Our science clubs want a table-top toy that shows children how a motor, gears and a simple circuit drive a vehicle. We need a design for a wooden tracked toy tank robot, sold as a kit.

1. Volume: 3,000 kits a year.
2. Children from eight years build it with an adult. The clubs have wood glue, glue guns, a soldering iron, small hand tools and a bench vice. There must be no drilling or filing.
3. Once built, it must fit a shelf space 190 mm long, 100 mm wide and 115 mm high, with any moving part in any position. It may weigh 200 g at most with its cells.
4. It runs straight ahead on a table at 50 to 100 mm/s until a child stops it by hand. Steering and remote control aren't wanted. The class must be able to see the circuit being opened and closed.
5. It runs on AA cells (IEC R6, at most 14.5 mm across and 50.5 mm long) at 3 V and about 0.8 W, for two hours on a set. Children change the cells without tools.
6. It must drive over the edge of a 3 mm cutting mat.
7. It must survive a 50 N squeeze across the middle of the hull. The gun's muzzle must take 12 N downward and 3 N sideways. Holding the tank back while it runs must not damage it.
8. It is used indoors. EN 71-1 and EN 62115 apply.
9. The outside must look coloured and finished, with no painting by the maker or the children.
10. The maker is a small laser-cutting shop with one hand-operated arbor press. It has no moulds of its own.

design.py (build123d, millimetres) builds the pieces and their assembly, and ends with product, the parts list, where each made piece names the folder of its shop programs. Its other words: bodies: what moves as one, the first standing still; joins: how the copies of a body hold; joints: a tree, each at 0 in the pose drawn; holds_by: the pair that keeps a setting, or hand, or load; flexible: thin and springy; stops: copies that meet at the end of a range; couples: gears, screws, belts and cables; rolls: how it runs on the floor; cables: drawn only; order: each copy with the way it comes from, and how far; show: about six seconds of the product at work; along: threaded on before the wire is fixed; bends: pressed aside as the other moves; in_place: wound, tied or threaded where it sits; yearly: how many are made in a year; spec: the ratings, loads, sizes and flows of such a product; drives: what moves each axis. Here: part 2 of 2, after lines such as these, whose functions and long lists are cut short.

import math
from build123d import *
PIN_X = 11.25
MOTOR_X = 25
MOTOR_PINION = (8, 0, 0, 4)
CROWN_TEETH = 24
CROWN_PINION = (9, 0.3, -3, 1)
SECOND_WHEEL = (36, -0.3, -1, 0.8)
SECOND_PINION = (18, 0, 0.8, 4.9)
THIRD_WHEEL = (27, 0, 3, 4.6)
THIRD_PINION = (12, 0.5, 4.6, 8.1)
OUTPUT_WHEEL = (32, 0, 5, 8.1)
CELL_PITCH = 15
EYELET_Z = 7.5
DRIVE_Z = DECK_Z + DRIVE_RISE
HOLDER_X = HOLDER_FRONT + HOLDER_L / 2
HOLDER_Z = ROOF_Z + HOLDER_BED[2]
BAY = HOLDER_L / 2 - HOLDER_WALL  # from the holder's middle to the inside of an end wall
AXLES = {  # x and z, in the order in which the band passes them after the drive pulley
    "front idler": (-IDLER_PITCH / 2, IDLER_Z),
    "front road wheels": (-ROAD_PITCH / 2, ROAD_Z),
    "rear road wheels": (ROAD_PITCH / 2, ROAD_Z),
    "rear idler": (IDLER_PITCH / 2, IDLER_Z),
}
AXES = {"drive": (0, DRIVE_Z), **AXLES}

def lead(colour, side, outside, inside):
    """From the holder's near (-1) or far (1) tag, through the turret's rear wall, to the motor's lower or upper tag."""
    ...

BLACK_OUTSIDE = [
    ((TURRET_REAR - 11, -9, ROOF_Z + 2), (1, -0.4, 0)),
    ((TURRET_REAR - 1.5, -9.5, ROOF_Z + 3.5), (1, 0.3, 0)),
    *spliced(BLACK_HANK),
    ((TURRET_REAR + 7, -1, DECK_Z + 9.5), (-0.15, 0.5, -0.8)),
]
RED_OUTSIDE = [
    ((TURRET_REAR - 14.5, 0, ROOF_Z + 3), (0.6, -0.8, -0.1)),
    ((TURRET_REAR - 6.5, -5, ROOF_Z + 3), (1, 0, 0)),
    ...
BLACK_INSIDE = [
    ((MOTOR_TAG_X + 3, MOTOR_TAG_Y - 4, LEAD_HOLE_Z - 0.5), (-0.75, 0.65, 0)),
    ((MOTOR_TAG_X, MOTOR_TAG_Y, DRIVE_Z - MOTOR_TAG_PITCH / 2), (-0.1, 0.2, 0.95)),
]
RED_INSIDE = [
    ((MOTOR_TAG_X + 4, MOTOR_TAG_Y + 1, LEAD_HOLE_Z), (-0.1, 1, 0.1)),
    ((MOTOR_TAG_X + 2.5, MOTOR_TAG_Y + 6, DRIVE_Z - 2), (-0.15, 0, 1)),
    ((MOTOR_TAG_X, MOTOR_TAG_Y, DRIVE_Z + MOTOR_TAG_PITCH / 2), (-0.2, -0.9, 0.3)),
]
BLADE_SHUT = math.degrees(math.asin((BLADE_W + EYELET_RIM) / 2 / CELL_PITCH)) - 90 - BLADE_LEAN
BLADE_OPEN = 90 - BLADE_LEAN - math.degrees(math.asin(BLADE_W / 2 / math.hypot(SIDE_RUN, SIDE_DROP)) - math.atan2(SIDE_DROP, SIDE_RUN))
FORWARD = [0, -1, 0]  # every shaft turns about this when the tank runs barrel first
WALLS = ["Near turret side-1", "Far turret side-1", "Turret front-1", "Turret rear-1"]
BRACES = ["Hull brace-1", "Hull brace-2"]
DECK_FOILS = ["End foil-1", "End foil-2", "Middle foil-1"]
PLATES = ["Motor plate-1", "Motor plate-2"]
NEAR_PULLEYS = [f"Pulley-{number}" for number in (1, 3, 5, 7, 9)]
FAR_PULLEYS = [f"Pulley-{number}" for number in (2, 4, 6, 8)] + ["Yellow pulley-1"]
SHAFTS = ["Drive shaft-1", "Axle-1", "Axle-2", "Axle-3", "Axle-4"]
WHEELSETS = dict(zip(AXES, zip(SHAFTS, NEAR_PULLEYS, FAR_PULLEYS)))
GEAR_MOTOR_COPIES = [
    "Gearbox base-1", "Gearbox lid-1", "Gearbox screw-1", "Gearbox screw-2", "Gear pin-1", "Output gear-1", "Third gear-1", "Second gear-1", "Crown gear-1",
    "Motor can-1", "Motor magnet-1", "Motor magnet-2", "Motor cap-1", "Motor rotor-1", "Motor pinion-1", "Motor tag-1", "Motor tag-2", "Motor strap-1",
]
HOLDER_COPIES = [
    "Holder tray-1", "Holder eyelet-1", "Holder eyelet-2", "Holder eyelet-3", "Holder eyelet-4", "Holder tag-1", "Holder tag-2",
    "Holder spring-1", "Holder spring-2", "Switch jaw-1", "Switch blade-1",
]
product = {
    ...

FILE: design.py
    "bodies": {
        "hull": ["Deck-1"],
        "drive": [*WHEELSETS["drive"], "Output gear-1", "Shaft glue-1", "Shaft glue-2"],
        **{name: list(WHEELSETS[name]) for name in AXLES},
        "third gear": ["Third gear-1"],
        "second gear": ["Second gear-1"],
        "crown gear": ["Crown gear-1"],
        "rotor": ["Motor rotor-1", "Motor pinion-1"],
        "blade": ["Switch blade-1"],
    },
    "joins": [
        # The panels take wood glue, in their mortises and along the edges that meet
        *[[panel, "Deck-1", "glue"] for panel in ("Hull side-1", "Hull side-2", *BRACES, *PLATES, *WALLS)],
        *[[brace, side, "glue"] for brace in BRACES for side in ("Hull side-1", "Hull side-2")],
        *[[side, end, "glue"] for side in WALLS[:2] for end in WALLS[2:]],
        *[["Roof-1", panel, "glue"] for panel in (*WALLS, *PLATES)],
        ["Barrel-1", "Turret front-1", "glue"],
        # Four beads of hot-melt tack the roof's tabs while that glue sets
        *[[f"Roof glue-{number}", panel, "glue"] for number, wall in enumerate(WALLS, 1) for panel in (wall, "Roof-1")],
        *[["Holder glue-1", piece, "glue"] for piece in ("Roof-1", "Holder tray-1")],
        ["Lead glue-1", "Turret rear-1", "glue"],
        # The foil brings its own adhesive
        *[[foil, "Deck-1", "glue"] for foil in DECK_FOILS],
        ["Barrel foil-1", "Barrel-1", "glue"],
        ["Drive shaft-1", "Output gear-1", "press"],
        *[[drop, piece, "glue"] for drop in ("Shaft glue-1", "Shaft glue-2") for piece in ("Drive shaft-1", "Output gear-1")],
        *[[rod, wheel, "press"] for rod, *wheels in WHEELSETS.values() for wheel in wheels],
        *[[cell, "Holder tray-1", "snap"] for cell in ("Cell-1", "Cell-2")],
    ],
    "joints": [
        *[{"name": name, "type": "hinge", "on": "hull", "moves": name, "at": [x, 0, z], "axis": FORWARD} for name, (x, z) in AXES.items()],
        {"name": "third gear", "type": "hinge", "on": "hull", "moves": "third gear", "at": [PIN_X, 0, DRIVE_Z], "axis": FORWARD},
        {"name": "second gear", "type": "hinge", "on": "hull", "moves": "second gear", "at": [0, 0, DRIVE_Z], "axis": FORWARD},
        {"name": "crown gear", "type": "hinge", "on": "hull", "moves": "crown gear", "at": [PIN_X, 0, DRIVE_Z], "axis": FORWARD},
        {"name": "rotor", "type": "hinge", "on": "hull", "moves": "rotor", "at": [MOTOR_X, 0, DRIVE_Z], "axis": [1, 0, 0]},
        {"name": "switch", "type": "hinge", "on": "hull", "moves": "blade", "at": [HOLDER_X - BAY, -CELL_PITCH / 2, HOLDER_Z + EYELET_Z], "axis": [1, 0, 0],
         "range": [BLADE_SHUT, BLADE_OPEN], "holds_by": ["Holder eyelet-1", "Switch blade-1"]},
    ],
    "stops": [
        {"joint": "switch", "at": BLADE_SHUT, "between": ["Switch blade-1", "Holder eyelet-2"]},
        {"joint": "switch", "at": BLADE_OPEN, "between": ["Switch blade-1", "Holder tray-1"]},
    ],
    "bends": [["Switch jaw-1", "Switch blade-1"]],
    "couples": [
        {"follows": "third gear", "drive": "drive", "ratio": -OUTPUT_WHEEL[0] / THIRD_PINION[0], "between": ["Third gear-1", "Output gear-1"]},
        {"follows": "second gear", "drive": "third gear", "ratio": -THIRD_WHEEL[0] / SECOND_PINION[0], "between": ["Second gear-1", "Third gear-1"]},
        {"follows": "crown gear", "drive": "second gear", "ratio": -SECOND_WHEEL[0] / CROWN_PINION[0], "between": ["Crown gear-1", "Second gear-1"]},
        {"follows": "rotor", "drive": "crown gear", "ratio": CROWN_TEETH / MOTOR_PINION[0], "between": ["Motor pinion-1", "Crown gear-1"]},
        *[{"follows": name, "drive": "drive", "between": [WHEELSETS[name][1], "Pulley-1"], "belt": "Track band-1"} for name in AXLES],
    ],
    # At 3 V the output turns at 90 rpm and stalls at 0.04 N m; a quarter of that lasts
    "drives": [{"joint": "drive", "by": ["Gearbox base-1", "Output gear-1"], "rated": 0.01, "peak": 0.04, "speed": 540}],
    # It is the bands under these four pulleys that touch the floor, not their rims
    "rolls": {"along": [-1, 0, 0], "wheels": [[name, wheel] for name in ("front road wheels", "rear road wheels") for wheel in WHEELSETS[name][1:]], "driven_by": "rear road wheels"},
    # One rail: two AA cells in series, 3 V; 0.15 A idle, 0.27 A running, 1 A stalled. No driver, sensor, board or fuse: zinc-carbon cells only.
    # Far cell's plus > eyelet > tag > red lead > motor > black lead > tag > spring > near cell > eyelet > blade > jaw > spring > far cell's minus.
    # The blade is the start and stop control: lifted, it parts the cells. Both leads are 26 AWG, good for 2 A.
    "cables": [lead("red", 1, RED_OUTSIDE, RED_INSIDE), lead("black", -1, BLACK_OUTSIDE, BLACK_INSIDE)],
    "order": [
        {"put": ["Deck-1"]},
        {"put": BRACES, "from": [0, 0, -1], "travel": 20},
        {"put": ["Hull side-1"], "from": [0, -1, 0], "travel": 20},
        {"put": ["Hull side-2"], "from": [0, 1, 0], "travel": 20},
        {"group": "drive unit", "steps": [
            {"put": GEAR_MOTOR_COPIES},
            # On an arbor press, through a guide sleeve; the far stub stands on a nest 25.6 deep, whose floor stops the shaft centred
            {"put": ["Drive shaft-1"], "from": [0, -1, 0], "travel": 70},
            {"put": ["Motor plate-1"], "from": [0, -1, 0], "travel": 40},  # over the gearbox's peg
            {"put": ["Motor plate-2"], "from": [0, 1, 0], "travel": 40},
            {"put": ["Motor screw-1", "Motor screw-2"], "from": [0, -1, 0], "travel": 35},
            {"put": ["Motor nut-1", "Motor nut-2"], "from": [0, 1, 0], "travel": 10},  # tightened with both plates' shoulders on a flat
            {"put": ["Shaft glue-1", "Shaft glue-2"], "in_place": "poured"},
        ]},
        {"put": ["@drive unit"], "from": [0, 0, 1], "travel": 30},
        {"group": "turret", "steps": [
            {"put": ["Turret front-1"]},
            {"put": WALLS[:2], "from": [1, 0, 0], "travel": 20},
            {"put": ["Turret rear-1"], "from": [1, 0, 0], "travel": 20},
        ]},
        {"put": ["@turret"], "from": [0, 0, 1], "travel": 40},
        {"put": ["Barrel-1"], "from": [-1, 0, 0], "travel": 20},
        {"put": ["Lead glue-1"], "in_place": "poured"},  # once the motor's leads are threaded out
        {"put": ["Roof-1"], "from": [0, 0, 1], "travel": 20},
        {"put": [f"Roof glue-{number}" for number in (1, 2, 3, 4)], "in_place": "poured"},
        {"put": DECK_FOILS, "from": [0, 0, -1], "travel": 25},  # before the axles cross the deck's underside
        {"put": ["Barrel foil-1"], "from": [0, 1, 0], "travel": 20},
        {"put": SHAFTS[1:], "from": [0, -1, 0], "travel": 90},
        # Each pair of pulleys is pressed on between two flat jaws, which stop on the ends of its shaft: that sets float and track
        {"put": NEAR_PULLEYS, "from": [0, -1, 0], "travel": 20},
        {"put": FAR_PULLEYS, "from": [0, 1, 0], "travel": 20},
        {"put": ["Holder glue-1"], "in_place": "poured"},
        {"put": HOLDER_COPIES, "from": [0, 0, 1], "travel": 20},
        {"put": ["Splice glue-1", "Splice glue-2"], "in_place": "poured"},  # once the leads are soldered
        {"put": ["Track band-1", "Track band-2"], "in_place": "wound"},
        {"put": ["Cell-1", "Cell-2"], "from": [0, 0, 1], "travel": 30},
    ],
    "show": [
        {"move": {"switch": BLADE_SHUT}, "seconds": 1.5},
        {"move": {"drive": 1260}, "seconds": 3, "steady": True},
        {"move": {"switch": 0}, "seconds": 1.5},
    ],
    "spec": {"grams": 170, "volts": 3, "watts": 0.8, "run_hours": 2, "use": "toy"},
}
